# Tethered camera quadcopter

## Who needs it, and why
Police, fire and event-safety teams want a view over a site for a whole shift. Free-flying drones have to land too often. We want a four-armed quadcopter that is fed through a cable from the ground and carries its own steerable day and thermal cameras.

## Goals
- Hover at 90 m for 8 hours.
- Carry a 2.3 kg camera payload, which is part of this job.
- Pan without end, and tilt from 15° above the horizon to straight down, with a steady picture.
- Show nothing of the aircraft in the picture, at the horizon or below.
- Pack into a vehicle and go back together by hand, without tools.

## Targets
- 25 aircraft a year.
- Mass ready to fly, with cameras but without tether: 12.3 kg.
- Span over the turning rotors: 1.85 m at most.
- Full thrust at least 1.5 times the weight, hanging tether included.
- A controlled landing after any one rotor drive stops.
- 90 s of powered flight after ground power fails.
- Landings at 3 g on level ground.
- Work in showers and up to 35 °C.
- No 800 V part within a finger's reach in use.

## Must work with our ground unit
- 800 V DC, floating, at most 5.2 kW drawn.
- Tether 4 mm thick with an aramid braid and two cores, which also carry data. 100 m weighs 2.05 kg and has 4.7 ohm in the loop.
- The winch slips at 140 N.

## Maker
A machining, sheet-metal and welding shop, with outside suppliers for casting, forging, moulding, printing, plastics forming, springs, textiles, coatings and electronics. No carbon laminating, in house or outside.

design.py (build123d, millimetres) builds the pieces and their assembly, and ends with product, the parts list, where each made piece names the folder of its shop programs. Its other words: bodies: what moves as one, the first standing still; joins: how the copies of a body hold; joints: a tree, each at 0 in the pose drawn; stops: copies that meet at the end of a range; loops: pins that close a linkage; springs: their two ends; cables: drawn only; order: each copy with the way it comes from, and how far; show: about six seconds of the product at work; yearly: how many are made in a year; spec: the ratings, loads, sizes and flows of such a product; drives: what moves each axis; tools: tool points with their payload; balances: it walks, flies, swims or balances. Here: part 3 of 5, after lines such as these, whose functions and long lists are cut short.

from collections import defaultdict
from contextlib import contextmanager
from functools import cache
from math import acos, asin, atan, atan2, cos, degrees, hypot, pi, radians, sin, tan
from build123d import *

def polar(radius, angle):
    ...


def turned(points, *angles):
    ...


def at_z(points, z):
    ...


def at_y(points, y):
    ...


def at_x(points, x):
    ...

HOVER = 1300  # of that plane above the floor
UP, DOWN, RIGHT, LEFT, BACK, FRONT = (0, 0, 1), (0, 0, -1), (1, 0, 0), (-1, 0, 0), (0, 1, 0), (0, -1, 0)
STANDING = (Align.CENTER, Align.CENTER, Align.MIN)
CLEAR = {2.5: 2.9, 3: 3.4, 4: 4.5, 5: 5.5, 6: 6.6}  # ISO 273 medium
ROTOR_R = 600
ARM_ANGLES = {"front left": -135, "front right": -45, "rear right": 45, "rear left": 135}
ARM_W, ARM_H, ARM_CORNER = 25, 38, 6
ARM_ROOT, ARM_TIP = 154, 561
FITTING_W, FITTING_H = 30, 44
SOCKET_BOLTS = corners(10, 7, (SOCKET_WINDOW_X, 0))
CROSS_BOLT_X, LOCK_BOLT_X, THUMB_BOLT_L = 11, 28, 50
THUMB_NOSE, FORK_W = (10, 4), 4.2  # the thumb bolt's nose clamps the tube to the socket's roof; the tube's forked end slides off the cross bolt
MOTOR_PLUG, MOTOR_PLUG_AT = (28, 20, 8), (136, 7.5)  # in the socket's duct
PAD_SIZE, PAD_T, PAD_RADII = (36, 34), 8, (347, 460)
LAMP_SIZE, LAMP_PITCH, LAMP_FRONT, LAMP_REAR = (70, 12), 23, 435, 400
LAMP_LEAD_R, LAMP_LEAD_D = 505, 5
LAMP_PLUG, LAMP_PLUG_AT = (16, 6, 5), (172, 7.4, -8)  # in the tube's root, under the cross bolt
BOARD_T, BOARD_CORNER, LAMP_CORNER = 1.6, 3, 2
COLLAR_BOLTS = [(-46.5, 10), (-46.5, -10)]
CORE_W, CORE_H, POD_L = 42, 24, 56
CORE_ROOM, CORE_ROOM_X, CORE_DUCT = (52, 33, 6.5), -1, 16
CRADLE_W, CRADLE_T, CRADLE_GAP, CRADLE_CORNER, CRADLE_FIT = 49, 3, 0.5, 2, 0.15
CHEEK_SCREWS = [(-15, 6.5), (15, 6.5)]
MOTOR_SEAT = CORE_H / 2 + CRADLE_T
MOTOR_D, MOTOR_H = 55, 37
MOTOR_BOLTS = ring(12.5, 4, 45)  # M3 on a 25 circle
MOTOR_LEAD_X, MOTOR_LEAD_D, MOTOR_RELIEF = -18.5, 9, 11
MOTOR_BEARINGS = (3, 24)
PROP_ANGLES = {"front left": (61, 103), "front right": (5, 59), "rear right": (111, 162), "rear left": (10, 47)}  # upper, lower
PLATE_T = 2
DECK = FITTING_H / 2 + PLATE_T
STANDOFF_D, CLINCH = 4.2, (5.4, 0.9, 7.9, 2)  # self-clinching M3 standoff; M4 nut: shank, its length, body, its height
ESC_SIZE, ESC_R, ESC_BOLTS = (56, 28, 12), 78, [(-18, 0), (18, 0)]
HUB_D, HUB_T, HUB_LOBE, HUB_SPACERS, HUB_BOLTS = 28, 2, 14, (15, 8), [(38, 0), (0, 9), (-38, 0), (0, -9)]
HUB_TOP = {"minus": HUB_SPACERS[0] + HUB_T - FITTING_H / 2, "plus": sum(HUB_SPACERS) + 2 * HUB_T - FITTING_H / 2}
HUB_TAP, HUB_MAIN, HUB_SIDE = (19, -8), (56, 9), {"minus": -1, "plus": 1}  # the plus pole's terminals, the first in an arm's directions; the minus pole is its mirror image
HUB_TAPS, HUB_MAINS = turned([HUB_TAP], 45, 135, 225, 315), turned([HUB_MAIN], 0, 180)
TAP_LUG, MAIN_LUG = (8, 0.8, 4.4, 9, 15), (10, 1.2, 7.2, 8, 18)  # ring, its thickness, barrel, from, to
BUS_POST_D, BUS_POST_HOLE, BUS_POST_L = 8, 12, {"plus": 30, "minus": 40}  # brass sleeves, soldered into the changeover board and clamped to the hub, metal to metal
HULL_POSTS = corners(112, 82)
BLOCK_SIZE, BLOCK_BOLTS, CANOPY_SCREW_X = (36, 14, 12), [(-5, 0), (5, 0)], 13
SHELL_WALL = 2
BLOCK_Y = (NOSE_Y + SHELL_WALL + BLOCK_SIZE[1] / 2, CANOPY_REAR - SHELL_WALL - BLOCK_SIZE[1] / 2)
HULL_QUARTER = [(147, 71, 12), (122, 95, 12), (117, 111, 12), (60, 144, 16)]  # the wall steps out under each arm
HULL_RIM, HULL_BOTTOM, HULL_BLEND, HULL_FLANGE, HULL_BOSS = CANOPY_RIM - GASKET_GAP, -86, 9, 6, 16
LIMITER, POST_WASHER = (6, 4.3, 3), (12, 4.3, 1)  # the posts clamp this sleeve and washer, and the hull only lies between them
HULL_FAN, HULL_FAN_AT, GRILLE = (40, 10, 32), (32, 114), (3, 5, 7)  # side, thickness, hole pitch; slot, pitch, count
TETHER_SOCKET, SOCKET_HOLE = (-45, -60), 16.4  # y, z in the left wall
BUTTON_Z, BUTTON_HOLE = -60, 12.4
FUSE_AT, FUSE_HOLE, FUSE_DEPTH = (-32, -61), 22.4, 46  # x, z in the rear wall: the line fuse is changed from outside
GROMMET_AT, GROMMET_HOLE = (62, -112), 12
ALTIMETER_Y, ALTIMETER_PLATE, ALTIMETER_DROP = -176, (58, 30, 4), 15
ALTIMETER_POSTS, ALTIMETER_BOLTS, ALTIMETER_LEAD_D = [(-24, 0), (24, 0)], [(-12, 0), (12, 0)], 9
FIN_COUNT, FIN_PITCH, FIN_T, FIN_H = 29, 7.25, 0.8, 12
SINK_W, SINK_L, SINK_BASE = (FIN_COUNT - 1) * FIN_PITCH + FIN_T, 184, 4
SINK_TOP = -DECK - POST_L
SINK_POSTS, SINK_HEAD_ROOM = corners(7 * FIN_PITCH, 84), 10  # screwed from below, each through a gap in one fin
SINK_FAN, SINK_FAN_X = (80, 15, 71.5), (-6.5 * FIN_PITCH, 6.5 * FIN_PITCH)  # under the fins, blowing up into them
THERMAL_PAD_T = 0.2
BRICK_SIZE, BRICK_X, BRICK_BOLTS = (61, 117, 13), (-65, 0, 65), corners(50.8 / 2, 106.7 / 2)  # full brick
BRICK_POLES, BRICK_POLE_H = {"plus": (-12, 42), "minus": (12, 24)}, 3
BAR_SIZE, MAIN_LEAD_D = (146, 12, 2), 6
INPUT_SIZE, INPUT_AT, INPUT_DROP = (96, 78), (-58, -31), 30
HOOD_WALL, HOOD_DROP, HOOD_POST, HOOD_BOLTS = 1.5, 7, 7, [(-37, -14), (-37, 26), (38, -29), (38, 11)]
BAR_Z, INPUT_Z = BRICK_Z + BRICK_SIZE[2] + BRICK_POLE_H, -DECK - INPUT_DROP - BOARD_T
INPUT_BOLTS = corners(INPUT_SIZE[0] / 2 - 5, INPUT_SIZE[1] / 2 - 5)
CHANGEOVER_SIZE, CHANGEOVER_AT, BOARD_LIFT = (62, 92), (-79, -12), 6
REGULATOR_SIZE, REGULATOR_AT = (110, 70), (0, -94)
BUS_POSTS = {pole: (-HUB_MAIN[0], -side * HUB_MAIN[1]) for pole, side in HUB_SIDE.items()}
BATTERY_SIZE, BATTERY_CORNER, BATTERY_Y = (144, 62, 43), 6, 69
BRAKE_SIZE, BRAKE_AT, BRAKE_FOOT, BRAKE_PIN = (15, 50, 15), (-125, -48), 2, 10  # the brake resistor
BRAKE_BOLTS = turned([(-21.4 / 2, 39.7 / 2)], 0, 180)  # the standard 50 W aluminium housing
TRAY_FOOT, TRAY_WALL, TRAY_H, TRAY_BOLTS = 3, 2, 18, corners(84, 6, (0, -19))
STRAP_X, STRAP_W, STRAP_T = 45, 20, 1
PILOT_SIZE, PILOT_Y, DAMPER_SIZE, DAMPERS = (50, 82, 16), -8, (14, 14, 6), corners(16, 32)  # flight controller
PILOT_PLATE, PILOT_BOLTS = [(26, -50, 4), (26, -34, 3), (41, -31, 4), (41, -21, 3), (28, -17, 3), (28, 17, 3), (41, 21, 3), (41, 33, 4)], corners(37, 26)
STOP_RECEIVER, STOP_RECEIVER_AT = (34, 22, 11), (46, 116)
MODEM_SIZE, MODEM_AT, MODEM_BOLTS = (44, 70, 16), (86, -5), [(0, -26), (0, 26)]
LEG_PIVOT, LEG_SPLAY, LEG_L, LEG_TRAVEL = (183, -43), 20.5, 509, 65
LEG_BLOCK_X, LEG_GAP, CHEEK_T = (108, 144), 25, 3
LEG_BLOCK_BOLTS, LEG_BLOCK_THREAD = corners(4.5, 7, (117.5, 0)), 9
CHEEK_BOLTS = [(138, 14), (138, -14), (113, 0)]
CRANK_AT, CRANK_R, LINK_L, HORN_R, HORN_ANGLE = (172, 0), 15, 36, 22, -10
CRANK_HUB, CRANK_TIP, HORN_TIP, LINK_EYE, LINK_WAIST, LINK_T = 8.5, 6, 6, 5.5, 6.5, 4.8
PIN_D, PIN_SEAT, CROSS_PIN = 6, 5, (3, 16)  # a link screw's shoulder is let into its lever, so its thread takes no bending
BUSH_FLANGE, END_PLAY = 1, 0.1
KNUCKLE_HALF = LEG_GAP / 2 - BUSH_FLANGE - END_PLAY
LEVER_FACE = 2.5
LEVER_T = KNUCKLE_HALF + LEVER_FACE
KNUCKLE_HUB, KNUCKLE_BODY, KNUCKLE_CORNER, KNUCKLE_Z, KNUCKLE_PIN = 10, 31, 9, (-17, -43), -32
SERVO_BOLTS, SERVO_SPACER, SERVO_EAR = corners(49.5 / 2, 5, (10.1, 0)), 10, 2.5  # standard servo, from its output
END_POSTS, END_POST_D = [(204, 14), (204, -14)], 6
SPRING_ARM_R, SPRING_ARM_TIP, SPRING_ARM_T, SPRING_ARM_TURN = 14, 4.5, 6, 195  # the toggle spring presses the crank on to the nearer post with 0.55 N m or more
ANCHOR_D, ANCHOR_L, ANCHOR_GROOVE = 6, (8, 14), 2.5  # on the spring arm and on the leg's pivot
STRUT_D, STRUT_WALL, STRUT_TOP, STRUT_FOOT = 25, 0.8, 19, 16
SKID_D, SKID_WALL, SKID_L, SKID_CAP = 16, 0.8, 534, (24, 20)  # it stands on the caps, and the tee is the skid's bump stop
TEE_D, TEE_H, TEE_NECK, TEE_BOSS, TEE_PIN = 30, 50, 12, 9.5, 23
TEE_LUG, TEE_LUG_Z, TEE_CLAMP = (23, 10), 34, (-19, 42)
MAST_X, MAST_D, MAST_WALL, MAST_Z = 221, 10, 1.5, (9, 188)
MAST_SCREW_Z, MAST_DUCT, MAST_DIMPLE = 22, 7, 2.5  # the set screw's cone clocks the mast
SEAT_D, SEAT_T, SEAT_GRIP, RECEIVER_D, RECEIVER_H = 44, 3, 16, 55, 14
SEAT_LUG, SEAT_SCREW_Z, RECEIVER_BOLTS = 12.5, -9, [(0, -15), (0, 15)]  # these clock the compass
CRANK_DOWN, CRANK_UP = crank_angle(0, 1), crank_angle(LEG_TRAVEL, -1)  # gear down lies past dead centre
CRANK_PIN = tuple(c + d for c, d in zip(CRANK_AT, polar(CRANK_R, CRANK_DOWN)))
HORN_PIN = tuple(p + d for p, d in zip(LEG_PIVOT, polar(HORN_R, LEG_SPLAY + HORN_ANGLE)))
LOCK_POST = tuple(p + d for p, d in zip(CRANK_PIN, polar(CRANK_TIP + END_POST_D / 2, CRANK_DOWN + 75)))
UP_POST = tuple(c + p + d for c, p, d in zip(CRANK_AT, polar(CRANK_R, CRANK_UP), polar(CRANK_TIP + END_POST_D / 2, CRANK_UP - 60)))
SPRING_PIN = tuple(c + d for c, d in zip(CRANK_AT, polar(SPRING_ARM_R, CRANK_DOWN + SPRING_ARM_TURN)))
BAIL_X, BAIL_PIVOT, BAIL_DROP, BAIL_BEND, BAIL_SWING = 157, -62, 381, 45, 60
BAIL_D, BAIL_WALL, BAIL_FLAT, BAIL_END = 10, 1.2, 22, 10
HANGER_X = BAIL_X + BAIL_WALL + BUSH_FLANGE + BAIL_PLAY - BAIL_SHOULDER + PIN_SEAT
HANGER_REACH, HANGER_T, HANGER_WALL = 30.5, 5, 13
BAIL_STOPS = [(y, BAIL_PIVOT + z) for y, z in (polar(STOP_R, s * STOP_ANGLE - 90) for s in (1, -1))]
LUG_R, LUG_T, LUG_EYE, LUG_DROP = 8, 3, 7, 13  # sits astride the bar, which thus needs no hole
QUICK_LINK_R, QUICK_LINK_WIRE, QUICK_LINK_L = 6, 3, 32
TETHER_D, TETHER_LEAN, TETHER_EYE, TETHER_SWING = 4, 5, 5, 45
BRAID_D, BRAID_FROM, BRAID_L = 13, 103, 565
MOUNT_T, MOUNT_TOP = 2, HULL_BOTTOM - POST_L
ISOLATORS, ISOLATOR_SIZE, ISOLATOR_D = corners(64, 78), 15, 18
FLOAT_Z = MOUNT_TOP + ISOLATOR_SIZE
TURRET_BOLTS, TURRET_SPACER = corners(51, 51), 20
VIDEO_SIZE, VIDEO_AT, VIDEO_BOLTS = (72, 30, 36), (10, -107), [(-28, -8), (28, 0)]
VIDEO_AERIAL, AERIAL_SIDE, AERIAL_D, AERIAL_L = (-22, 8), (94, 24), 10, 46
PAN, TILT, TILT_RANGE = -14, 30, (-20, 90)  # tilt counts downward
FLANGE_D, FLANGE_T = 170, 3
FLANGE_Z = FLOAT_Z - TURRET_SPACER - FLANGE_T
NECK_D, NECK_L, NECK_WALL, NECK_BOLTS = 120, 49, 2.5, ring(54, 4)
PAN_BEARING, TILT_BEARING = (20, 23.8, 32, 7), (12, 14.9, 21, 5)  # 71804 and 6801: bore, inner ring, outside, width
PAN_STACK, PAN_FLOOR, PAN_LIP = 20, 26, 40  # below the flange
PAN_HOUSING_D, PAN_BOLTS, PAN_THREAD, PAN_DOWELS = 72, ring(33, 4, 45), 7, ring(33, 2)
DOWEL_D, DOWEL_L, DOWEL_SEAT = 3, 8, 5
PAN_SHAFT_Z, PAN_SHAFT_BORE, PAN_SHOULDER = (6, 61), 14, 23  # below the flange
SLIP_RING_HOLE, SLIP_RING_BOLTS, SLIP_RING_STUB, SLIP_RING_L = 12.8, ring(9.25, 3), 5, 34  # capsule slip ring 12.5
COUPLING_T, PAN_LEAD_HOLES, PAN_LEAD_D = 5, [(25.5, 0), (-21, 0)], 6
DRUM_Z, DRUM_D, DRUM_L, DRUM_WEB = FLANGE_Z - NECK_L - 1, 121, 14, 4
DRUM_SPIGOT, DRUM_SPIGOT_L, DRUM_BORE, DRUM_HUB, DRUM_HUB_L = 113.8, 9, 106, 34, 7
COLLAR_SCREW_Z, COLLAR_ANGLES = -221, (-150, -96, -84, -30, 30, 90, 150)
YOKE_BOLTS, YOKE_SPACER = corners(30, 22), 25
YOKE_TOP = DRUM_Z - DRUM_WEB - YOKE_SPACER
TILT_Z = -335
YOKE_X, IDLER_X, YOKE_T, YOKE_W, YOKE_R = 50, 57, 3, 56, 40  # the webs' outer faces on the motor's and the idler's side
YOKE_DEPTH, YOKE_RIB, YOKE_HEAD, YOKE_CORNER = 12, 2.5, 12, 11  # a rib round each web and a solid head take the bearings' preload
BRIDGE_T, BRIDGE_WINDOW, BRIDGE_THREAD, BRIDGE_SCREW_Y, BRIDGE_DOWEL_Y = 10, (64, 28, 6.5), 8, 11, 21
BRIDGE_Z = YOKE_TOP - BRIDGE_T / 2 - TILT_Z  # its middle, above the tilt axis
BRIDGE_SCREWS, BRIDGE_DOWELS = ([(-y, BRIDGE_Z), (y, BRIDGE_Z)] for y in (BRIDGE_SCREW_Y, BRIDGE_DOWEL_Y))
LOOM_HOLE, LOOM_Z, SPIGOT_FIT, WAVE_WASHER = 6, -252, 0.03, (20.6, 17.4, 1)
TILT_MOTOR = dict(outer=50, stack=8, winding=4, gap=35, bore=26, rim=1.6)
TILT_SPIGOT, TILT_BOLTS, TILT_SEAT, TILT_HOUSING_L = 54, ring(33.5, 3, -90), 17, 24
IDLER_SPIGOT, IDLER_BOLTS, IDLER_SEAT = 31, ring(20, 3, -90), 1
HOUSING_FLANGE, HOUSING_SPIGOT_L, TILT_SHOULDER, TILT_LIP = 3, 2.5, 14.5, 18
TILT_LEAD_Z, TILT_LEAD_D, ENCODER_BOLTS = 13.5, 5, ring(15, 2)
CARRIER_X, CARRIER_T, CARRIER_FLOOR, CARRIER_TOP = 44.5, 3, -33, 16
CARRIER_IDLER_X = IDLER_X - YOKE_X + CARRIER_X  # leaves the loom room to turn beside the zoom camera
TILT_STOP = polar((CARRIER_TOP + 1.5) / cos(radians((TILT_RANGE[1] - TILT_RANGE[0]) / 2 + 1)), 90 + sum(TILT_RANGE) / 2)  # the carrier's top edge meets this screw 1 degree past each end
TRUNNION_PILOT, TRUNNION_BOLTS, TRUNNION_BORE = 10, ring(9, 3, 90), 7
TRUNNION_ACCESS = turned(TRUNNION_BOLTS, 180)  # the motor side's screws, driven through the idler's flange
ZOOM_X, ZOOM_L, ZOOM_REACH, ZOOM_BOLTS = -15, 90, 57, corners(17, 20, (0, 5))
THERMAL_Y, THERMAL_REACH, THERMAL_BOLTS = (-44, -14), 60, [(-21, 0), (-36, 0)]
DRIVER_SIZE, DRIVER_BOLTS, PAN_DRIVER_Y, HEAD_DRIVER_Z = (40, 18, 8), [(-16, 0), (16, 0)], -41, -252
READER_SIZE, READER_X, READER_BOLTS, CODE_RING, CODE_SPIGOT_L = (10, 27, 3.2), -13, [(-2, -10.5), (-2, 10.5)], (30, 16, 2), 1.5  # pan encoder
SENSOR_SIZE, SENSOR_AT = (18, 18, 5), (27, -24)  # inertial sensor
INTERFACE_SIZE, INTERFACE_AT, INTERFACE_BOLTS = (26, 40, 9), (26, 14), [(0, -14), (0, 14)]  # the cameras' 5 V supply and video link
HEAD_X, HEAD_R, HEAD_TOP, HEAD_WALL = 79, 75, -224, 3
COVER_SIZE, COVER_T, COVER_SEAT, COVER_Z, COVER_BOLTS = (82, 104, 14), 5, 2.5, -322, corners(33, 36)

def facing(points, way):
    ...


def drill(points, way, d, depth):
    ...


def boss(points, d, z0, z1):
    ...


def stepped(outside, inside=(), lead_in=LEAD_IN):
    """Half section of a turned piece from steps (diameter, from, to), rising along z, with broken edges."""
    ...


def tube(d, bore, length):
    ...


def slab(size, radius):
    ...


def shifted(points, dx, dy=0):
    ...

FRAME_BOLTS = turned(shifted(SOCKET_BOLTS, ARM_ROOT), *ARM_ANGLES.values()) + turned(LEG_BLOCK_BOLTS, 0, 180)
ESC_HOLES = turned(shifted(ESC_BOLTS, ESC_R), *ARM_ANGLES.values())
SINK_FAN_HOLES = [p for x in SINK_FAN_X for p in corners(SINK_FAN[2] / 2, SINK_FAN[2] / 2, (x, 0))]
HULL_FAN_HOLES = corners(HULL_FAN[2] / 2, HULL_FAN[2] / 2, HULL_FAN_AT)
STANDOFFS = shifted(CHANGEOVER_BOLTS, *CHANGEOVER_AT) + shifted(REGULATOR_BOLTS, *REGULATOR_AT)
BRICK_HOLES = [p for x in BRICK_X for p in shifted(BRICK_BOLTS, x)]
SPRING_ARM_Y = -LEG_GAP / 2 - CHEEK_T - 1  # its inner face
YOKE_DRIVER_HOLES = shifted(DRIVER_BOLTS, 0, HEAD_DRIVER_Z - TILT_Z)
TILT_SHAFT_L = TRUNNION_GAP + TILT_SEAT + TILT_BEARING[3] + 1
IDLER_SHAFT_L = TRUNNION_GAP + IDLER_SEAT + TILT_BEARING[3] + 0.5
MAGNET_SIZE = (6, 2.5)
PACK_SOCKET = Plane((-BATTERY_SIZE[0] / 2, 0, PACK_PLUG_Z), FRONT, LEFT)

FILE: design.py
def make_skid_cap():
    d, length = SKID_CAP
    with BuildPart() as cap:
        boss([(0, 0)], d, 4 - length, 4)
        fillet(cap.edges().group_by(Axis.Z)[-1], 7)
        fillet(cap.edges().group_by(Axis.Z)[0], 3.5)
        drill([(0, 0, 0)], DOWN, SKID_D - 0.5, length)
    return cap.part


def torque_stator(outer, stack, winding, gap, bore, rim):
    with BuildPart() as stator:
        coil, room = outer - 2 * rim, gap + 2.6
        revolve(stepped([(coil, -winding, 0), (outer, 0, stack), (coil, stack, stack + winding)], [(room, -winding, 0), (gap, 0, stack), (room, stack, stack + winding)], 0.2), Axis.Z)
        with Locations((0, 0, -winding), (0, 0, stack + winding)), PolarLocations((coil + room) / 4, 18):
            Box(coil - room, 1, winding, mode=Mode.SUBTRACT)
    return stator.part


def torque_rotor(outer, stack, winding, gap, bore, rim):
    with BuildPart() as rotor:
        with Locations((0, 0, -2)):
            add(tube(gap - 1.2, bore, stack + 4))
        with Locations((0, 0, stack / 2)), PolarLocations(gap / 2, 20):
            Box(5, 0.5, stack + 4, mode=Mode.SUBTRACT)
    return rotor.part


def inner_ring(bore, land, outside, width):
    return tube(land, bore, width)


def outer_ring(bore, land, outside, width):
    return tube(outside, land + 0.3, width)


def make_slip_ring_case():
    with BuildPart() as case:
        revolve(stepped([(12.5, -26, 0), (24, 0, 2), (12.5, 2, 4)]), Axis.Z)
        drill([(0, 0, -26)], UP, SLIP_RING_STUB + 0.1, 8)
        drill(at_z(SLIP_RING_BOLTS, 0), UP, CLEAR[2.5], 2)
    return case.part


def make_slip_ring_rotor():
    with BuildPart() as rotor:
        revolve(stepped([(SLIP_RING_STUB, -SLIP_RING_L, -18.1)]), Axis.Z)
    return rotor.part


def make_tilt_encoder():
    with BuildPart() as encoder:
        add(slab((38, 20, BOARD_T), 3))
        with Locations((0, 0, BOARD_T)):
            Box(8, 14, 2, align=STANDING)
        drill(at_z(ENCODER_BOLTS, 0), UP, 3.2, BOARD_T)
    return encoder.part


def make_zoom_camera():
    floor = CARRIER_FLOOR + CARRIER_T
    with BuildPart() as camera:
        Box(50, ZOOM_L, -2 * floor)
        chamfer(camera.edges().filter_by(Axis.Y), 3)
        with BuildSketch(Plane.XZ.offset(ZOOM_L / 2)):
            Circle(21)
        extrude(amount=ZOOM_REACH - ZOOM_L / 2)
        drill([(0, -ZOOM_REACH, 0)], BACK, 37, 2)
        drill(at_z(ZOOM_BOLTS, floor), UP, 3, 6)
    return camera.part


def make_zoom_lens():
    with BuildPart() as lens:
        Cylinder(18.5, 1.5, align=STANDING)
    return lens.part


def make_thermal_core():
    front, rear = THERMAL_Y
    with BuildPart() as core:
        with Locations((-11.5, (front + rear) / 2, 0)):
            Box(23, rear - front, 23)
        with BuildSketch(Plane.XZ.offset(-front)):
            with Locations((-11.5, 0)):
                Circle(10)
        extrude(amount=THERMAL_REACH + front)
        drill([(-11.5, -THERMAL_REACH, 0)], BACK, 15, 1.5)
        drill(at_x(THERMAL_BOLTS, 0), LEFT, 3, 6)
    return core.part


def make_quick_link():
    with BuildPart() as link:
        with BuildLine(Plane.XZ):
            CenterArc((0, -QUICK_LINK_R), QUICK_LINK_R, 0, 180)
            Line((-QUICK_LINK_R, -QUICK_LINK_R), (-QUICK_LINK_R, QUICK_LINK_R - QUICK_LINK_L))
            CenterArc((0, QUICK_LINK_R - QUICK_LINK_L), QUICK_LINK_R, 180, 180)
            Line((QUICK_LINK_R, QUICK_LINK_R - QUICK_LINK_L), (QUICK_LINK_R, -QUICK_LINK_R))
        with BuildSketch(Plane((QUICK_LINK_R, 0, -QUICK_LINK_R))):
            Circle(QUICK_LINK_WIRE / 2)
        sweep()
        with BuildSketch(Plane((QUICK_LINK_R, 0, -QUICK_LINK_L / 2))):
            RegularPolygon(3, 6)
        extrude(amount=6, both=True)
    return link.part


LINK_Z = BAIL_PIVOT - BAIL_DROP - LUG_DROP - (LUG_EYE - QUICK_LINK_WIRE) / 2 + 0.3
SPLICE_Z = LINK_Z - QUICK_LINK_L + QUICK_LINK_R
SPLICE_DROP = QUICK_LINK_R - (QUICK_LINK_WIRE + TETHER_D) / 2 - 0.05 + TETHER_EYE
TETHER_L = (HOVER + SPLICE_Z - TETHER_D / 2 * sin(radians(TETHER_LEAN))) / cos(radians(TETHER_LEAN))


def make_tether():
    with BuildPart() as tether:
        with Locations((0, 0, -SPLICE_DROP)):
            Torus(TETHER_EYE, TETHER_D / 2, rotation=(0, 90, 0))
        boss([(0, 0)], TETHER_D + 2, -SPLICE_DROP - 30, -SPLICE_DROP - TETHER_EYE)
        boss([(0, 0)], TETHER_D, -TETHER_L, -SPLICE_DROP - 30)
    return tether.part


def make_tether_sleeve():
    with BuildPart() as sleeve:
        with BuildSketch(Plane.XZ):
            with BuildLine():
                waves = [(BRAID_D / 2 - 0.8 * (k % 2) - 2 * (k in (0, 40)), -BRAID_L * k / 40) for k in range(41)]
                Spline(*waves)
                Polyline(waves[-1], (TETHER_D / 2, -BRAID_L), (TETHER_D / 2, 0), waves[0])
            make_face()
        revolve(axis=Axis.Z)
        with Locations((0, 0, -5), (0, 0, 5 - BRAID_L)):  # its whipped ends
            Torus(BRAID_D / 2 - 1.5, 2.5)
    return sleeve.part


# ---- Standard parts
def socket_screw(m, length, head, height, key, shoulder=(0, 0), dome=False):
    top = shoulder[1] + height
    with BuildPart() as screw:
        boss([(0, 0)], head, shoulder[1], top)
        chamfer(screw.edges().group_by(Axis.Z)[-1], 0.7 * height if dome else 0.1 * height)
        if shoulder[1]:
            boss([(0, 0)], shoulder[0], 0, shoulder[1])
        boss([(0, 0)], m, -length, 0)
        with BuildSketch(Plane.XY.offset(top)):
            RegularPolygon(key / 2, 6, major_radius=False)
        extrude(amount=-0.55 * height, mode=Mode.SUBTRACT)
    return screw.part


def cap_screw(m, length):
    return socket_screw(m, length, {3: 5.5, 4: 7}[m], m, {3: 2.5, 4: 3}[m])


def button_screw(m, length):
    return socket_screw(m, length, 1.9 * m, 0.55 * m, {2.5: 1.5, 3: 2, 4: 2.5}[m], dome=True)


def set_screw(m, length):
    with BuildPart() as screw:
        boss([(0, 0)], m, -length, 0)
        with BuildSketch():
            RegularPolygon(m / 4, 6, major_radius=False)
        extrude(amount=-1.5, mode=Mode.SUBTRACT)
    return screw.part


def make_cone_screw():
    with BuildPart() as screw:
        add(set_screw(4, 6))
        chamfer(screw.edges().group_by(Axis.Z)[0], 1.5)
    return screw.part


def make_dowel():
    with BuildPart() as dowel:
        revolve(stepped([(DOWEL_D, 0, DOWEL_L)], lead_in=0.3), Axis.Z)
    return dowel.part


def make_clinch_nut():
    shank, length, body, height = CLINCH
    with BuildPart() as nut:
        boss([(0, 0)], body, 0, height)
        boss([(0, 0)], shank, -length, 0)
        drill([(0, 0, -length)], UP, 4, length + height)
    return nut.part


def spring_anchor(length):
    groove = length - ANCHOR_GROOVE
    with BuildPart() as anchor:
        revolve(stepped([(4, -6, 0), (ANCHOR_D, 0, groove - 0.9), (ANCHOR_D - 2, groove - 0.9, groove + 0.9), (ANCHOR_D, groove + 0.9, length)], lead_in=0.2), Axis.Z)
        with BuildSketch(Plane.XY.offset(length)):
            RegularPolygon(1.25, 6, major_radius=False)
        extrude(amount=-1.4, mode=Mode.SUBTRACT)
    return anchor.part


def make_tapping_screw():
    with BuildPart() as screw:
        boss([(0, 0)], 5.5, 0, 2.4)
        fillet(screw.edges().group_by(Axis.Z)[-1], 1)
        boss([(0, 0)], 2.9, -9.5, 0)
        with Locations((0, 0, 2.4)), PolarLocations(0, 2, 0, 180):
            Box(3, 0.7, 2.4, mode=Mode.SUBTRACT)
    return screw.part


def hexagon_nut(m, flats, height, collar=0):
    with BuildPart() as nut:
        with BuildSketch():
            RegularPolygon(flats / 2, 6, major_radius=False)
        extrude(amount=height)
        if collar:
            boss([(0, 0)], 0.94 * flats, height, height + collar)
        drill([(0, 0, 0)], UP, m, height + collar)
    return nut.part


def knurled_knob(shank):
    nose, neck = THUMB_NOSE
    with BuildPart() as knob:
        revolve(stepped([(nose, 0, neck), (20, neck, neck + 5)]), Axis.Z)
        with Locations((0, 0, neck + 2.5)), PolarLocations(10.4, 16):
            Cylinder(1, 5, mode=Mode.SUBTRACT)
        if shank:
            boss([(0, 0)], 5, -shank, 0)
        else:
            drill([(0, 0, 0)], UP, 5, neck + 5)
    return knob.part


def flanged_bush(bore, outside, flange, length):
    with BuildPart() as bush:
        boss([(0, 0)], flange, 0, BUSH_FLANGE)
        boss([(0, 0)], outside, BUSH_FLANGE - length, 0)
        drill([(0, 0, BUSH_FLANGE)], DOWN, bore + 0.04, length)
    return bush.part


def make_spring_pin():
    d, length = CROSS_PIN
    with BuildPart() as pin:
        revolve(stepped([(d, -length, 0)], [(d - 1.2, -length, 0)], 0.2), Axis.Z)
        with Locations((d / 2, 0, -length / 2)):
            Box(d, 0.36, length, mode=Mode.SUBTRACT)
    return pin.part


def rod(d, length):
    with BuildPart() as piece:
        boss([(0, 0)], d, -length, 0)
    return piece.part


def make_encoder_magnet():
    with BuildPart() as magnet:
        boss([(0, 0)], MAGNET_SIZE[0], 0, MAGNET_SIZE[1])
    return magnet.part


# ---- Where every copy sits, in the order of assembly
PLACES, BODIES, JOINS, JOINTS, LOOPS, STOPS, DRIVES, SPRINGS = defaultdict(list), defaultdict(list, frame=[]), [], [], [], [], [], []
STEPS, FRAMES = [[]], [(Pos(0, 0, HOVER), "frame")]


@contextmanager
def frame(place=Location(), body=None):
    """Within it, places count from this one and copies belong to this body."""
    FRAMES.append((FRAMES[-1][0] * Location(place), body or FRAMES[-1][1]))
    yield
    FRAMES.pop()


def point(*p):
    return [round(v, 3) for v in (FRAMES[-1][0] * Pos(*p)).position]


def heading(way):
    return [round(v, 5) for v in ((FRAMES[-1][0] * Pos(*way)).position - FRAMES[-1][0].position).normalized()]


def put(copies, way, travel):
    STEPS[-1].append({"put": copies, "from": heading(way), "travel": travel})


@contextmanager
def group(name, way, travel):
    """What is fitted within it is built aside, and then comes from that way."""
    STEPS.append([])
    yield
    steps = STEPS.pop()
    steps[0] = {"put": steps[0]["put"]} if "put" in steps[0] else steps[0]
    STEPS[-1].append({"group": name, "steps": steps})
    put([f"@{name}"], way, travel)


def copy(piece, place=Location(), body=None):
    PLACES[piece].append(FRAMES[-1][0] * place)
    name = f"{piece}-{len(PLACES[piece])}"
    BODIES[body or FRAMES[-1][1]].append(name)
    return name


def fit(piece, places, way, travel=60, **joins):
    """One step of the assembly; joins are given as glue=copy."""
    copies = [copy(piece, Location(place)) for place in (places if isinstance(places, list) else [places])]
    put(copies, way, travel)
    JOINS.extend([name, other, kind] for kind, other in joins.items() for name in copies)
    return copies[-1]


def fasten(piece, points, way, travel=25, **joins):
    """Screws, nuts, spacers and bushes stand on their points and come along their own axis."""
    return fit(piece, facing(points, way), way, travel, **joins)


def fasten_within(piece, points, way):
    """For the camera carrier's inside: these come in from its open front, and a driver reaches them through the other side."""
    STEPS[-1].append({"put": [copy(piece, place) for place in facing(points, way)], "path": [[35 * v for v in heading(way)], [120 * v for v in heading(FRONT)]]})


def bolt(screw, nut, points, way, grip):
    fasten(screw, points, way, 60)
    fasten(nut, [Vector(p) - Vector(way) * grip for p in points], tuple(-Vector(way)))


def line_holes(d, points, way, wall):
    fasten(f"Lead bush {d}", points, way, press=wall)


def hinge(name, on, at, axis, **words):
    JOINTS.append({"name": name, "type": "hinge", "on": on, "moves": name, "at": point(*at), "axis": heading(axis), **words})


def drive(joint, by, rated, peak, speed):
    DRIVES.append({"joint": joint, "by": by, "rated": rated, "peak": peak, "speed": speed, "brake": False})


SIDES = {"right": Rot(0, 0, 0), "left": Rot(0, 0, 180)}
ARMS = {name: Rot(0, 0, angle) for name, angle in ARM_ANGLES.items()}
OVER = Rot(180, 0, 0)
CHEEK_Y = LEG_GAP / 2 + CHEEK_T
SERVO_Y = CHEEK_Y + SERVO_SPACER + SERVO_EAR
LEG_FRAME = Pos(LEG_PIVOT[0], 0, LEG_PIVOT[1]) * Rot(0, -LEG_SPLAY, 0)
GEAR_UP = round(CRANK_UP - CRANK_DOWN, 1)


def fit_retract(side):
    crank, link = f"{side} crank", f"{side} link"
    posts = [LOCK_POST, UP_POST] + END_POSTS * (side == "right")
    servo_bolts = shifted(SERVO_BOLTS, *CRANK_AT)
    fit("Leg block", Location(), UP)
    cheek = fit("Leg cheek", Plane.XZ.offset(-CHEEK_Y), BACK)
    fasten("Button screw M4x10", at_y(CHEEK_BOLTS, CHEEK_Y), BACK)
    fasten("Bush 10", at_y([CRANK_AT], LEG_GAP / 2), FRONT, press=cheek)
    lock, up_stop, *_ = [fasten("Threaded spacer M3x25", at_y([p], LEG_GAP / 2), FRONT) for p in posts]
    if side == "left":
        fit("Mast socket", Location(), FRONT)
    fasten("Button screw M3x8", at_y([LOCK_POST, UP_POST] + END_POSTS, CHEEK_Y), BACK)
    with group(crank, FRONT, 60):
        with frame(Plane.XZ.offset(-LEVER_FACE) * Pos(*CRANK_AT) * Rot(0, 0, CRANK_DOWN), crank):
            shaft = fit("Crank shaft", Pos(0, 0, LEVER_FACE) * OVER, UP)
            arm = fit("Crank", Location(), UP)
            pin = fit("Spring pin", Plane((0, CROSS_PIN[1] / 2, LEVER_T / 2), RIGHT, BACK), BACK, 25, press=arm)
            JOINS.append([pin, shaft, "press"])
        slope = degrees(atan2(HORN_PIN[1] - CRANK_PIN[1], HORN_PIN[0] - CRANK_PIN[0]))
        with frame(body=link):
            fit("Leg link", Plane.XZ.offset(-LEVER_FACE - END_PLAY - LINK_T) * Pos(*CRANK_PIN) * Rot(0, 0, slope), BACK)
        with frame(body=crank):
            fasten("Link screw", at_y([CRANK_PIN], LEVER_FACE - PIN_SEAT), BACK)
    with group(f"{side} outer cheek", FRONT, 40):
        cheek = fit("Leg cheek", Plane.XZ.offset(LEG_GAP / 2), FRONT)
        fasten("Bush 10", at_y([CRANK_AT], -LEG_GAP / 2), BACK, press=cheek)
    fasten("Button screw M4x10", at_y(CHEEK_BOLTS, -CHEEK_Y), FRONT)
    fasten("Button screw M3x8", at_y([LOCK_POST, UP_POST] + END_POSTS, -CHEEK_Y), FRONT)
    with frame(Plane.XZ.offset(-SPRING_ARM_Y) * Pos(*CRANK_AT) * Rot(0, 0, CRANK_DOWN + SPRING_ARM_TURN), crank):
        toggle = fit("Spring arm", Location(), UP, 30)
        pin = fit("Spring pin", Plane((0, CROSS_PIN[1] / 2, SPRING_ARM_T / 2), RIGHT, BACK), BACK, 25, press=toggle)
        JOINS.append([pin, shaft, "press"])
        fasten("Short anchor", [(SPRING_ARM_R, 0, SPRING_ARM_T)], UP)
    fasten("Spacer M3x10", at_y(servo_bolts, CHEEK_Y), BACK)
    seat = Location(Plane((CRANK_AT[0], SERVO_Y, CRANK_AT[1]), LEFT, FRONT))
    servo = [copy("Servo case", seat), copy("Servo output", seat * Rot(0, 0, CRANK_DOWN + 180), crank)]
    put(servo, BACK, 60)
    fasten("Washer M3", at_y(servo_bolts, SERVO_Y), BACK, 40)
    fasten("Button screw M3x16", at_y(servo_bolts, SERVO_Y + 0.5), BACK, 50)
    hinge(crank, "frame", at_y([CRANK_AT], 0)[0], FRONT, range=[GEAR_UP, 0])
    hinge(link, crank, at_y([CRANK_PIN], 0)[0], FRONT)
    STOPS.extend([{"joint": crank, "at": 0, "between": [arm, lock]}, {"joint": crank, "at": GEAR_UP, "between": [arm, up_stop]}])
    drive(crank, servo, 1.1, 3.2, 90)


def fit_leg(side):
    leg = f"{side} leg"
    with frame(LEG_FRAME, leg):
        with group(leg, DOWN, 80):
            knuckle = fit("Knuckle", Location(), UP)
            fasten("Bush 8", [(0, KNUCKLE_HALF, 0)], BACK, press=knuckle)
            fasten("Bush 8", [(0, -KNUCKLE_HALF, 0)], FRONT, press=knuckle)
            strut = fit("Strut", Pos(0, 0, STRUT_FOOT - LEG_L), DOWN, glue=knuckle)
            bolt("Cap screw M4x40", "Lock nut M4", [(0, -KNUCKLE_BODY / 2, KNUCKLE_PIN)], FRONT, KNUCKLE_BODY)
            with frame(Pos(0, 0, -LEG_L)):
                tee = fit("Tee", Location(), DOWN, clamp=strut)
                bolt("Cap screw M3x35", "Lock nut M3", [(0, -TEE_D / 2, TEE_PIN)], FRONT, TEE_D)
                fasten("Cap screw M3x10", at_y([TEE_CLAMP], -TEE_LUG[1] / 2), FRONT)
                skid = fit("Skid", Plane.XZ.offset(-SKID_L / 2), FRONT, 320, glue=tee)
                bolt("Cap screw M3x25", "Lock nut M3", [(TEE_BOSS, 0, 0)], RIGHT, 2 * TEE_BOSS)
                fasten("Skid cap", [(0, SKID_L / 2, 0)], BACK, press=skid)
                fasten("Skid cap", [(0, -SKID_L / 2, 0)], FRONT, press=skid)
    fit("Leg pivot", facing(at_y([LEG_PIVOT], CHEEK_Y), FRONT), FRONT)
    for s in (1, -1):
        fasten("Large washer M4", at_y([LEG_PIVOT], s * CHEEK_Y), (0, s, 0))
        fasten("Button screw M4x10" if s > 0 else "Long anchor", at_y([LEG_PIVOT], s * (CHEEK_Y + 1)), (0, s, 0))
    low, high = (Vector(p) for p in at_y([LEG_PIVOT, SPRING_PIN], ANCHOR_GROOVE - ANCHOR_L[1] - CHEEK_Y - 1))
    along = (high - low).normalized()
    spring = fit("Toggle spring", facing([low + along * ANCHOR_D / 2], along), FRONT, 30)
    SPRINGS.append({"copy": spring, "from": ["frame", point(*(low + along * ANCHOR_D / 2))], "to": [f"{side} crank", point(*(high - along * ANCHOR_D / 2))]})
    with frame(body=leg):
        fasten("Link screw", at_y([HORN_PIN], LEVER_FACE - PIN_SEAT), BACK)
    hinge(leg, "frame", at_y([LEG_PIVOT], 0)[0], FRONT, range=[-1, LEG_TRAVEL])  # it dips half a degree as the crank passes dead centre
    LOOPS.append({"between": [f"{side} link", leg], "at": point(*at_y([HORN_PIN], 0)[0]), "axis": heading(FRONT)})


def fit_hub_disc(pole):
    side = HUB_SIDE[pole]
    with group(f"{pole} disc", UP, 60):
        disc = fit("Hub disc", Pos(0, 0, HUB_TOP[pole] - HUB_T) if side > 0 else Pos(0, 0, HUB_TOP[pole]) * OVER, UP)
        fasten("Clinch nut M4", [(x, side * y, HUB_TOP[pole] - HUB_T) for x, y in HUB_TAPS + HUB_MAINS], DOWN, press=disc)

def fit_lower_frame():
    below = -DECK
    plate = fit("Lower plate", Pos(0, 0, below), UP)
    line_holes(ALTIMETER_LEAD_D, [(0, ALTIMETER_Y, -FITTING_H / 2)], UP, plate)
    fit("Canopy block", [Pos(0, y, -FITTING_H / 2) for y in BLOCK_Y], UP)
    fasten("Button screw M3x10", at_z([p for y in BLOCK_Y for p in shifted(BLOCK_BOLTS, 0, y)], below), DOWN)
    fit("Arm socket", [arm * Pos(ARM_ROOT, 0) for arm in ARMS.values()], UP)
    fasten("Button screw M4x10", at_z(turned(shifted(SOCKET_BOLTS, ARM_ROOT), *ARM_ANGLES.values()), below), DOWN)
    for side, turn in SIDES.items():
        with frame(turn):
            with group(f"{side} retract", UP, 100):
                fit_retract(side)
            fit("Bail hanger", Pos(HANGER_X, 0, below), DOWN)
            fasten("Cap screw M4x14", at_z(LEG_BLOCK_BOLTS, below - HANGER_T), DOWN, 70)
    fit("Speed controller", [arm * Pos(ESC_R, 0, -FITTING_H / 2) for arm in ARMS.values()], UP)
    fasten("Button screw M3x6", at_z(ESC_HOLES, below), DOWN)
    fasten("Nylon spacer M3x15", at_z(HUB_BOLTS, -FITTING_H / 2), UP)
    fit_hub_disc("minus")
    fasten("Nylon spacer M3x8", at_z(HUB_BOLTS, HUB_TOP["minus"]), UP)
    fit_hub_disc("plus")
    bolt("Nylon screw M3x35", "Nylon nut M3", at_z(HUB_BOLTS, HUB_TOP["plus"]), UP, HUB_TOP["plus"] + DECK)
    with frame(Pos(*INPUT_AT)):
        with group("input board", DOWN, 60):
            fit("Input hood", Pos(0, 0, below), UP)
            fit("Input board", Pos(0, 0, INPUT_Z), DOWN)
            fasten("Tapping screw", at_z(INPUT_BOLTS, INPUT_Z), DOWN)
        fasten("Tapping screw", at_z(HOOD_BOLTS, -FITTING_H / 2), UP)
    fit("Post", facing(at_z(SINK_POSTS + HULL_POSTS, SINK_TOP), UP), DOWN)
    fasten("Button screw M4x10", at_z(SINK_POSTS + HULL_POSTS, -FITTING_H / 2), UP, 60)
    with group("converter stack", DOWN, 100), frame(Pos(0, 0, SINK_TOP)):
        fit("Heat sink", Location(), UP)
        fit("Sink fan", [Pos(x, 0, -SINK_BASE - FIN_H) * OVER for x in SINK_FAN_X], DOWN)
        fasten("Button screw M3x30", at_z(SINK_FAN_HOLES, -SINK_BASE - FIN_H - SINK_FAN[1]), DOWN, 40)
        fit("Thermal pad", [Pos(x, 0) for x in BRICK_X], UP)
        fit("Converter", [Pos(x, 0, THERMAL_PAD_T) for x in BRICK_X], UP)
        fasten("Button screw M3x20", at_z(BRICK_HOLES, THERMAL_PAD_T + BRICK_SIZE[2]), UP)
        fit("Bus bar", [Pos(*pole, BAR_Z - SINK_TOP) for pole in BRICK_POLES.values()], UP)
        bars = BAR_Z - SINK_TOP + BAR_SIZE[2]
        fasten("Button screw M4x8", at_z([p for x in BRICK_X if x for p in shifted(BRICK_POLES.values(), x)], bars), UP)
        fit("Main lug", [Pos(*pole, bars) for pole in BRICK_POLES.values()], UP)
        fasten("Button screw M4x10", at_z(BRICK_POLES.values(), bars + MAIN_LUG[1]), UP)
    fasten("Button screw M4x12", at_z(SINK_POSTS, SINK_TOP - SINK_BASE), DOWN, 40)
    for pole, side in HUB_SIDE.items():
        with frame(Pos(HUB_MAIN[0], side * HUB_MAIN[1], HUB_TOP[pole])):
            fit("Main lug", Location(), UP)
            fasten("Button screw M4x8", [(0, 0, MAIN_LUG[1])], UP, 40)


BOARD_TOP = DECK + BOARD_LIFT + BOARD_T
PACK_PLUG_PLACE = Pos(0, BATTERY_Y, DECK + TRAY_FOOT + TRAY_WALL) * Location(PACK_SOCKET)


def fit_upper_deck():
    with group("upper plate", UP, 60):
        plate = fit("Upper plate", Pos(0, 0, FITTING_H / 2), UP)
        fit("Standoff M3x8", facing(at_z(STANDOFFS, FITTING_H / 2), UP), DOWN, press=plate)  # clinched; the hardened kind, for 7075
        fit("Speed controller", [arm * Pos(ESC_R, 0, FITTING_H / 2) * OVER for arm in ARMS.values()], DOWN)
        fasten("Button screw M3x6", at_z(ESC_HOLES, DECK), UP)
        fit("Modem", Pos(*MODEM_AT, DECK), UP)
        fasten("Button screw M3x6", at_z(shifted(MODEM_BOLTS, *MODEM_AT), FITTING_H / 2), DOWN)
        with frame(Pos(0, BATTERY_Y, DECK)):
            fit("Battery tray", Location(), UP)
            bolt("Button screw M3x10", "Lock nut M3", at_z(TRAY_BOLTS, TRAY_FOOT), UP, TRAY_FOOT + PLATE_T)
        with frame(Pos(*BRAKE_AT, DECK)):
            fit("Brake resistor", Location(), UP)
            bolt("Button screw M3x10", "Lock nut M3", at_z(BRAKE_BOLTS, BRAKE_FOOT), UP, BRAKE_FOOT + PLATE_T)
    fasten("Button screw M4x10", at_z(FRAME_BOLTS, DECK), UP)
    for pole, side in HUB_SIDE.items():  # through the hatch, the lower and the upper controller's lugs back to back
        taps = [arm * Pos(HUB_TAP[0], side * HUB_TAP[1], HUB_TOP[pole] + TAP_LUG[1]) for arm in ARMS.values()]
        fit("Tap lug", [tap * OVER for tap in taps], UP)
        fit("Tap lug", taps, UP)
        fit("Button screw M4x8", [tap * Pos(0, 0, TAP_LUG[1]) for tap in taps], UP)
    with frame(Pos(0, BATTERY_Y, DECK)):
        battery = fit("Battery", Pos(0, 0, TRAY_FOOT + TRAY_WALL), UP)
        for x in (-STRAP_X, STRAP_X):
            STEPS[-1].append({"put": [strap := copy("Battery strap", Pos(x, 0))], "in_place": "tied"})
            JOINS.append([strap, battery, "tie"])
    with group("changeover board", UP, 60):
        board = fit("Changeover board", Pos(*CHANGEOVER_AT, DECK + BOARD_LIFT), UP)
        for pole, length in BUS_POST_L.items():
            fit(f"Bus post M4x{length}", Pos(*BUS_POSTS[pole], HUB_TOP[pole]), DOWN, solder=board)
    fit("Regulator board", Pos(*REGULATOR_AT, DECK + BOARD_LIFT), UP)
    fasten("Washer M3", at_z(STANDOFFS, BOARD_TOP), UP, 50)
    fasten("Button screw M3x8", at_z(STANDOFFS, BOARD_TOP + 0.5), UP, 50)
    for pole, length in BUS_POST_L.items():
        fasten(f"Cap screw M4x{length + 5}", at_z([BUS_POSTS[pole]], HUB_TOP[pole] + length), UP, 60)
    fit("Battery plug", PACK_PLUG_PLACE, LEFT, 15, press=battery)  # held by its sprung contacts
    fit("Stop receiver", Pos(*STOP_RECEIVER_AT, DECK), UP, glue=plate)
    with frame(Pos(0, 0, DECK)):
        with group("flight controller", UP, 60):
            plate = fit("Controller plate", Location(), UP)
            pads = [fit("Damping pad", Pos(*at, PLATE_T), UP, glue=plate) for at in shifted(DAMPERS, 0, PILOT_Y)]
            pilot = fit("Flight controller", Pos(0, PILOT_Y, PLATE_T + DAMPER_SIZE[2]), UP)
            JOINS.extend([pilot, pad, "glue"] for pad in pads)
        fasten("Button screw M3x6", at_z(PILOT_BOLTS, PLATE_T), UP)


def rotors():
    """Each rotor's name, frame on its motor's axis at the arm's mid-height, blade direction, and 1 if it turns anticlockwise seen from above."""
    for k, (arm, angles) in enumerate(PROP_ANGLES.items()):
        for level, turn, side, angle in zip(("upper", "lower"), (Location(), OVER), (1, -1), angles):
            yield arm, f"{arm} {level} rotor", Pos(ROTOR_R, 0) * turn, side * (angle - ARM_ANGLES[arm]), side * (1 if k % 2 else -1)


def fit_motor(rotor, blades):
    with group(f"{rotor} pod", UP, 60):
        cradle = fit("Motor cradle", Location(), UP)
        line_holes(MOTOR_LEAD_D, [(MOTOR_LEAD_X, 0, CORE_H / 2)], DOWN, cradle)
        with frame(Pos(0, 0, MOTOR_SEAT)):
            stator, bell = copy("Motor stator"), copy("Motor bell", Rot(0, 0, blades), rotor)
            bearings = [copy("Motor bearing", Pos(0, 0, z)) for z in MOTOR_BEARINGS]
            put([copy("Motor base"), stator, *bearings, bell, copy("Motor cap", Rot(0, 0, blades), rotor)], UP, 60)
        fasten("Cap screw M3x8", at_z(MOTOR_BOLTS, CORE_H / 2), DOWN)
    fasten("Button screw M3x8", at_y(CHEEK_SCREWS, -CRADLE_W / 2), FRONT)
    fasten("Button screw M3x8", at_y(CHEEK_SCREWS, CRADLE_W / 2), BACK)
    hinge(rotor, "frame", (0, 0, MOTOR_SEAT + MOTOR_H), UP)
    drive(rotor, [stator, bell], 1.0, 1.2, 39000)  # the peak is the speed controller's current limit


def fit_arm(name):
    front, inward = name.startswith("front"), 1 if name.endswith("left") else -1
    fit("Motor plug", [Pos(MOTOR_PLUG_AT[0], 0, s * MOTOR_PLUG_AT[1]) for s in (1, -1)], RIGHT, 100)
    fit("Lamp plug", Pos(*LAMP_PLUG_AT), RIGHT)
    bolt("Cap screw M4x35", "Lock nut M4", [(ARM_ROOT + CROSS_BOLT_X, -FITTING_W / 2, 0)], FRONT, FITTING_W)
    with group(f"{name} arm", RIGHT, 80):
        arm = fit("Arm", Pos(ARM_ROOT, 0), UP)
        fit("Long sleeve", Pos(ARM_ROOT + LOCK_BOLT_X, 0), LEFT, glue=arm)
        fit("Short sleeve", facing(at_y(shifted(COLLAR_BOLTS, ROTOR_R), 0), BACK), RIGHT, glue=arm)
        with group(f"{name} mount", RIGHT, 60):
            mount = fit("Motor mount", Pos(ROTOR_R, 0), UP)
            line_holes(CORE_DUCT, [(ARM_TIP, 0, 0)], LEFT, mount)
        JOINS.append([mount, arm, "glue"])
        bolt("Cap screw M3x35", "Lock nut M3", at_y(shifted(COLLAR_BOLTS, ROTOR_R), -FITTING_W / 2), FRONT, FITTING_W)
        for owner, rotor, place, blades, _ in rotors():
            if owner == name:
                with frame(place):
                    fit_motor(rotor, blades)
        fit("Red lamp" if front else "Green lamp", Pos(LAMP_FRONT if front else LAMP_REAR, 0, -ARM_H / 2) * OVER, DOWN, glue=arm)
        line_holes(LAMP_LEAD_D, [(LAMP_LEAD_R, 0, -ARM_H / 2)], DOWN, arm)
        if front:
            fit("Arm pad", [Plane((r, inward * ARM_W / 2, 0), RIGHT, (0, inward, 0)) for r in PAD_RADII], (0, inward, 0), glue=arm)
    bolt("Thumb bolt", "Thumb nut", [(ARM_ROOT + LOCK_BOLT_X, 0, -ARM_H / 2)], DOWN, (ARM_H + FITTING_H) / 2)


def fit_underside():
    seat = -DECK - ALTIMETER_DROP
    with frame(Pos(0, ALTIMETER_Y)):
        fit("Red spacer M3x15", facing(at_z(ALTIMETER_POSTS, seat), UP), DOWN)
        with group("altimeter", DOWN, 60):
            plate = fit("Altimeter plate", Pos(0, 0, seat - ALTIMETER_PLATE[2]), UP)
            line_holes(ALTIMETER_LEAD_D, [(0, 0, seat)], UP, plate)
            fit("Altimeter", Pos(0, 0, seat - ALTIMETER_PLATE[2]), DOWN)
            fasten("Button screw M3x8", at_z(ALTIMETER_BOLTS, seat), UP)
        fasten("Button screw M3x20", at_z(ALTIMETER_POSTS, -FITTING_H / 2), UP, 40)
    side, rear = HULL_QUARTER[0][0], HULL_QUARTER[-1][1]
    with group("lower hull", DOWN, 80):
        hull = fit("Lower hull", Location(), UP)
        fit("Gasket", Pos(0, 0, HULL_RIM), UP, glue=hull)
        fasten("Tether socket", [(-side, *TETHER_SOCKET)], LEFT)
        fasten("Panel nut M16", [(SHELL_WALL - side, *TETHER_SOCKET)], RIGHT)
        fasten("Fuse holder", at_y([FUSE_AT], rear), BACK, 60)
        fasten("Panel nut M22", at_y([FUSE_AT], rear - SHELL_WALL), FRONT, 60)
        fasten("Grommet", at_z([GROMMET_AT], HULL_BOTTOM), UP)
        fit("Fan", Pos(*HULL_FAN_AT, HULL_BOTTOM + SHELL_WALL), UP)
        bolt("Button screw M3x16", "Lock nut M3", at_z(HULL_FAN_HOLES, HULL_BOTTOM), DOWN, SHELL_WALL + HULL_FAN[1])
        fasten("Disarm button", [(0, rear, BUTTON_Z)], BACK)
        fasten("Panel nut M12", [(0, rear - SHELL_WALL, BUTTON_Z)], FRONT)
    fit("Stud M4x20", facing(at_z(HULL_POSTS, (SINK_TOP + HULL_BOTTOM) / 2 + 10), UP), DOWN)
    fasten("Spacer M4x3", at_z(HULL_POSTS, SINK_TOP), DOWN)
    fasten("Large washer M4", at_z(HULL_POSTS, SINK_TOP - LIMITER[2]), DOWN)
    fit("Post", facing(at_z(HULL_POSTS, MOUNT_TOP), UP), DOWN)


def fit_bearing(size, place, way, seat, turning):
    """Without a seat to bond it to, the outer ring slides."""
    outer, inner = copy(f"Bearing {size} outer", place), copy(f"Bearing {size} inner", place, turning)
    put([outer, inner], way, 50)
    JOINS.extend([[outer, seat, "glue"]] * bool(seat))


def fit_dowels(points, way, seat):
    fasten("Dowel 3x8", [Vector(p) - Vector(way) * DOWEL_SEAT for p in points], way, press=seat)


def fit_pan_drive():
    """About the flange's underside."""
    housing = fit("Pan housing", Location(), UP)
    for k in (0, 1):
        fit_bearing(71804, Pos(0, 0, k * PAN_BEARING[3] - PAN_LIP), UP, housing, "pan")
    stator = fit("Pan stator", Pos(0, 0, -PAN_STACK), UP, glue=housing)
    with frame(Rot(0, 0, PAN), "pan"):
        with group("pan spindle", UP, 80):
            shaft = fit("Pan shaft", Location(), UP)
            rotor = fit("Pan rotor", Pos(0, 0, -PAN_STACK), UP, glue=shaft)
            fit("Pan code ring", Pos(0, 0, -PAN_SHAFT_Z[0]), UP, glue=shaft)
            coupling = fit("Slip ring coupling", Pos(0, 0, FLANGE_T - SLIP_RING_L), UP, glue=shaft)
        with frame(Pos(0, 0, DRUM_Z - FLANGE_Z)):
            fit("Pan drum", Location(), DOWN)
            fasten("Pan nut", [(0, 0, -DRUM_WEB)], DOWN)
            fasten("Set screw M3x6", [(PAN_BEARING[0] / 2 + 6, 0, DRUM_HUB_L / 2)], RIGHT, 60)
    fit_dowels(at_z(PAN_DOWELS, 0), UP, housing)
    with group("turret neck", UP, 80):
        flange = fit("Turret flange", Location(), UP)
        line_holes(PAN_LEAD_D, at_z(PAN_LEAD_HOLES, FLANGE_T), UP, flange)
        fasten("Threaded spacer M4x20", at_z(TURRET_BOLTS, FLANGE_T), UP)
        fasten("Button screw M4x10", at_z(TURRET_BOLTS, 0), DOWN)
        fit("Gimbal driver", Pos(0, PAN_DRIVER_Y, FLANGE_T), UP)
        fasten("Button screw M3x8", at_z(shifted(DRIVER_BOLTS, 0, PAN_DRIVER_Y), 0), DOWN)
        fit("Pan reader", Pos(READER_X, 0) * OVER, DOWN)
        fasten("Button screw M2.5x6", at_z(shifted(READER_BOLTS, READER_X), -READER_SIZE[2]), DOWN)
        fit("Neck", Location(), DOWN)
        fasten("Tapping screw", at_z(NECK_BOLTS, FLANGE_T), UP)
    fasten("Button screw M3x8", at_z(PAN_BOLTS, FLANGE_T), UP)
    put([copy("Slip ring case", Pos(0, 0, FLANGE_T)), spinner := copy("Slip ring rotor", Pos(0, 0, FLANGE_T), "pan")], UP, 60)
    JOINS.append([spinner, coupling, "press"])
    fasten("Button screw M2.5x5", at_z(SLIP_RING_BOLTS, FLANGE_T + 2), UP)
    hinge("pan", "frame", (0, 0, -PAN_LIP), UP)
    drive("pan", [stator, rotor], 0.5, 1.4, 120)


def fit_tilt_drive():
    """About the tilt axis."""
    right, left = Location(Plane.YZ), Location(Plane((0, 0, 0), FRONT, LEFT))
    stack, inside = YOKE_X + HOUSING_FLANGE, CARRIER_X - CARRIER_T
    with frame(Rot(TILT, 0, 0), "tilt"):
        with group("camera carrier", DOWN, 100):
            carrier = fit("Camera carrier", Location(), UP)
            fit("Inertial sensor", Pos(*SENSOR_AT, CARRIER_FLOOR + CARRIER_T), UP, glue=carrier)
            fit("Thermal core", Pos(inside, 0), UP)
            fasten("Button screw M3x8", at_x(THERMAL_BOLTS, CARRIER_X), RIGHT)
            fit("Camera interface", Pos(*INTERFACE_AT, CARRIER_FLOOR + CARRIER_T), UP)
            fasten("Button screw M3x8", at_z(shifted(INTERFACE_BOLTS, *INTERFACE_AT), CARRIER_FLOOR), DOWN)
        idler = fit("Idler shaft", left * Pos(0, 0, CARRIER_IDLER_X), LEFT)
        fasten_within("Button screw M3x8", at_x(TRUNNION_BOLTS, CARRIER_T - CARRIER_IDLER_X), RIGHT)
        with group("tilt spindle", RIGHT, 60):
            shaft = fit("Tilt shaft", right * Pos(0, 0, CARRIER_X) * Rot(0, 0, 180), RIGHT)
            rotor = fit("Tilt rotor", right * Pos(0, 0, stack), RIGHT, glue=shaft)
            fit("Encoder magnet", right * Pos(0, 0, CARRIER_X + TILT_SHAFT_L - MAGNET_SIZE[1]), RIGHT, glue=shaft)
        fasten_within("Button screw M3x8", at_x(TRUNNION_ACCESS, inside), LEFT)
        lens = Location(Plane((ZOOM_X, -ZOOM_REACH + 2, 0), z_dir=FRONT))
        put(zoom := [copy("Zoom camera", Pos(ZOOM_X, 0)), copy("Zoom lens", lens)], FRONT, 120)
        JOINS.append([*zoom, "glue"])
        fasten("Button screw M3x8", at_z(shifted(ZOOM_BOLTS, ZOOM_X), CARRIER_FLOOR), DOWN)
        fasten("Corrector lens", [(ZOOM_X, -ZOOM_REACH, 0)], FRONT, glue=zoom[0])
    with frame(right * Pos(0, 0, YOKE_X)):
        with group("tilt motor", UP, 60):
            housing = fit("Tilt housing", Location(), UP)
            fit_bearing(6801, Pos(0, 0, TILT_SEAT), DOWN, housing, "tilt")
            stator = fit("Tilt stator", Pos(0, 0, HOUSING_FLANGE), DOWN, glue=housing)
            line_holes(TILT_LEAD_D, [(0, TILT_MOTOR["outer"] / 2 + 3, TILT_LEAD_Z)], BACK, housing)
        fasten("Button screw M3x6", at_z(TILT_BOLTS, HOUSING_FLANGE), UP, 40)
        fit("Tilt encoder", Pos(0, 0, TILT_HOUSING_L), UP)
        fasten("Button screw M3x6", at_z(ENCODER_BOLTS, TILT_HOUSING_L + BOARD_T), UP)
    with frame(left * Pos(0, 0, IDLER_X)):
        with group("idler bearing", UP, 40):
            fit("Idler housing", Location(), UP)
            fit("Wave washer", Pos(0, 0, IDLER_SEAT + TILT_BEARING[3]), DOWN)  # preloads both bearings and takes up the end play
            fit_bearing(6801, Pos(0, 0, IDLER_SEAT), DOWN, None, "tilt")
        fasten("Button screw M3x6", at_z(IDLER_BOLTS, HOUSING_FLANGE), UP)
    with frame(body="tilt"):
        line_holes(TRUNNION_BORE, [(-CARRIER_IDLER_X - IDLER_SHAFT_L, 0, 0)], LEFT, idler)
    fasten("Button screw M3x8", at_x([TILT_STOP], -IDLER_X), LEFT)
    hinge("tilt", "pan", (0, 0, 0), RIGHT, range=[limit - TILT for limit in TILT_RANGE])
    drive("tilt", [stator, rotor], 0.25, 0.7, 120)


def fit_turret():
    with frame(Pos(0, 0, FLANGE_Z)):
        fit_pan_drive()
    with frame(Rot(0, 0, PAN), "pan"):
        fasten("Spacer M4x25", at_z(YOKE_BOLTS, DRUM_Z - DRUM_WEB), DOWN)
        with group("yoke", DOWN, 160), frame(Pos(0, 0, TILT_Z)):
            bridge = fit("Yoke bridge", Pos(0, 0, BRIDGE_Z), UP)
            for leg, face, way in (("Motor yoke", YOKE_X, RIGHT), ("Idler yoke", -IDLER_X, LEFT)):
                end = face - way[0] * YOKE_T
                fit_dowels(at_x(BRIDGE_DOWELS, end), way, bridge)
                plate = fit(leg, Plane((end, 0, 0), (0, way[0], 0), way), way, 20)
                fasten("Button screw M4x20", at_x(BRIDGE_SCREWS, end + way[0] * YOKE_DEPTH), way)
            line_holes(LOOM_HOLE, [(-IDLER_X, 0, LOOM_Z - TILT_Z)], LEFT, plate)
            fit("Gimbal driver", Plane((YOKE_X - YOKE_T, 0, HEAD_DRIVER_Z - TILT_Z), FRONT, LEFT), LEFT, 20)
            fasten("Button screw M3x8", at_x(YOKE_DRIVER_HOLES, YOKE_X), RIGHT)
        fasten("Cap screw M4x40", at_z(YOKE_BOLTS, YOKE_TOP - BRIDGE_T), DOWN, 160)
        with frame(Pos(0, 0, TILT_Z)):
            fit_tilt_drive()
            with group("head front", FRONT, 140):
                front = fit("Head front", Location(), UP)
                fit("Thermal window", Location(), (0, -1, -1), snap=front)
                fit("Day window", Location(), (0, -1, -1), glue=front)
            fit("Head rear", Location(), BACK, 100, glue=front)  # a bead of silicone on the lip, and one under the side cover, keep the rain out
        for angle in COLLAR_ANGLES:
            fasten("Shell screw", [(*polar(NECK_D / 2, angle), COLLAR_SCREW_Z)], (*polar(1, angle), 0))
        with frame(Plane.YZ * Pos(0, COVER_Z, HEAD_X)):
            fit("Side cover", Location(), UP, glue=front)
            fasten("Tapping screw", at_z(COVER_BOLTS, COVER_SEAT), UP)


def fit_camera_mount():
    below, above = MOUNT_TOP - MOUNT_T, FLOAT_Z + MOUNT_T
    with group("camera mount", DOWN, 100):
        fit("Camera plate", Pos(0, 0, below), UP)
        fit("Video unit", Pos(*VIDEO_AT, MOUNT_TOP), UP)
        fasten("Button screw M3x6", at_z(shifted(VIDEO_BOLTS, *VIDEO_AT), below), DOWN)
        fasten("Isolator", at_z(ISOLATORS, MOUNT_TOP), UP)
        fasten("Lock nut M4", at_z(ISOLATORS, below), DOWN)
        fit("Floating plate", Pos(0, 0, FLOAT_Z), UP)
        fasten("Lock nut M4", at_z(ISOLATORS, above), UP)
        fasten("Aerial", at_z(shifted([VIDEO_AERIAL], *VIDEO_AT), below) + at_z([AERIAL_SIDE], FLOAT_Z), DOWN)
        fasten("Thin nut M6", at_z([AERIAL_SIDE], above), UP)
        with group("turret", DOWN, 80):
            fit_turret()
        fasten("Button screw M4x10", at_z(TURRET_BOLTS, above), UP)
    fasten("Button screw M4x10", at_z(HULL_POSTS, below), DOWN)

def fit_bail():
    for turn in SIDES.values():
        with frame(turn):
            fasten("Bail spacer", [(HANGER_X, 0, BAIL_PIVOT)], RIGHT)
    with group("bail", DOWN, 400), frame(Pos(0, 0, BAIL_PIVOT), "bail"):
        bail = fit("Bail", Location(), UP)
        fit("Tether lug", Plane.YZ * Pos(0, -BAIL_DROP, -LUG_T / 2), DOWN, 30, weld=bail)  # TIG, along both faces
        for s in (1, -1):
            fasten("Bush 6", [(s * (BAIL_X + BAIL_WALL), 0, 0)], (s, 0, 0), press=bail)
    for turn in SIDES.values():
        with frame(turn):
            fasten("Bail screw", [(HANGER_X - PIN_SEAT, 0, BAIL_PIVOT)], RIGHT, 60)
            pins = [fasten("Stop screw", at_x([at], HANGER_X - PIN_SEAT), RIGHT, 60) for at in BAIL_STOPS]
    STOPS.extend({"joint": "bail", "at": swing, "between": [bail, pin]} for swing, pin in zip((-BAIL_SWING, BAIL_SWING), pins))
    hinge("bail", "frame", (0, 0, BAIL_PIVOT), RIGHT, range=[-BAIL_SWING, BAIL_SWING], holds_by="load")


def fit_mast():
    with frame(SIDES["left"] * Pos(MAST_X, 0)):
        with group("mast", UP, 60):
            mast = fit("Mast", Pos(0, 0, MAST_Z[0]), UP)
            fit("Receiver seat", Pos(0, 0, MAST_Z[1]), UP, glue=mast)
            fasten("Tapping screw", [(SEAT_LUG, 0, MAST_Z[1] + SEAT_SCREW_Z)], RIGHT)
            fit("Receiver", Pos(0, 0, MAST_Z[1] + SEAT_T), UP)
            fasten("Button screw M3x8", at_z(RECEIVER_BOLTS, MAST_Z[1]), DOWN)
        fasten("Cone screw M4x6", [(MAST_D / 2 + 6.5 - MAST_DIMPLE / 2, 0, MAST_SCREW_Z)], RIGHT)
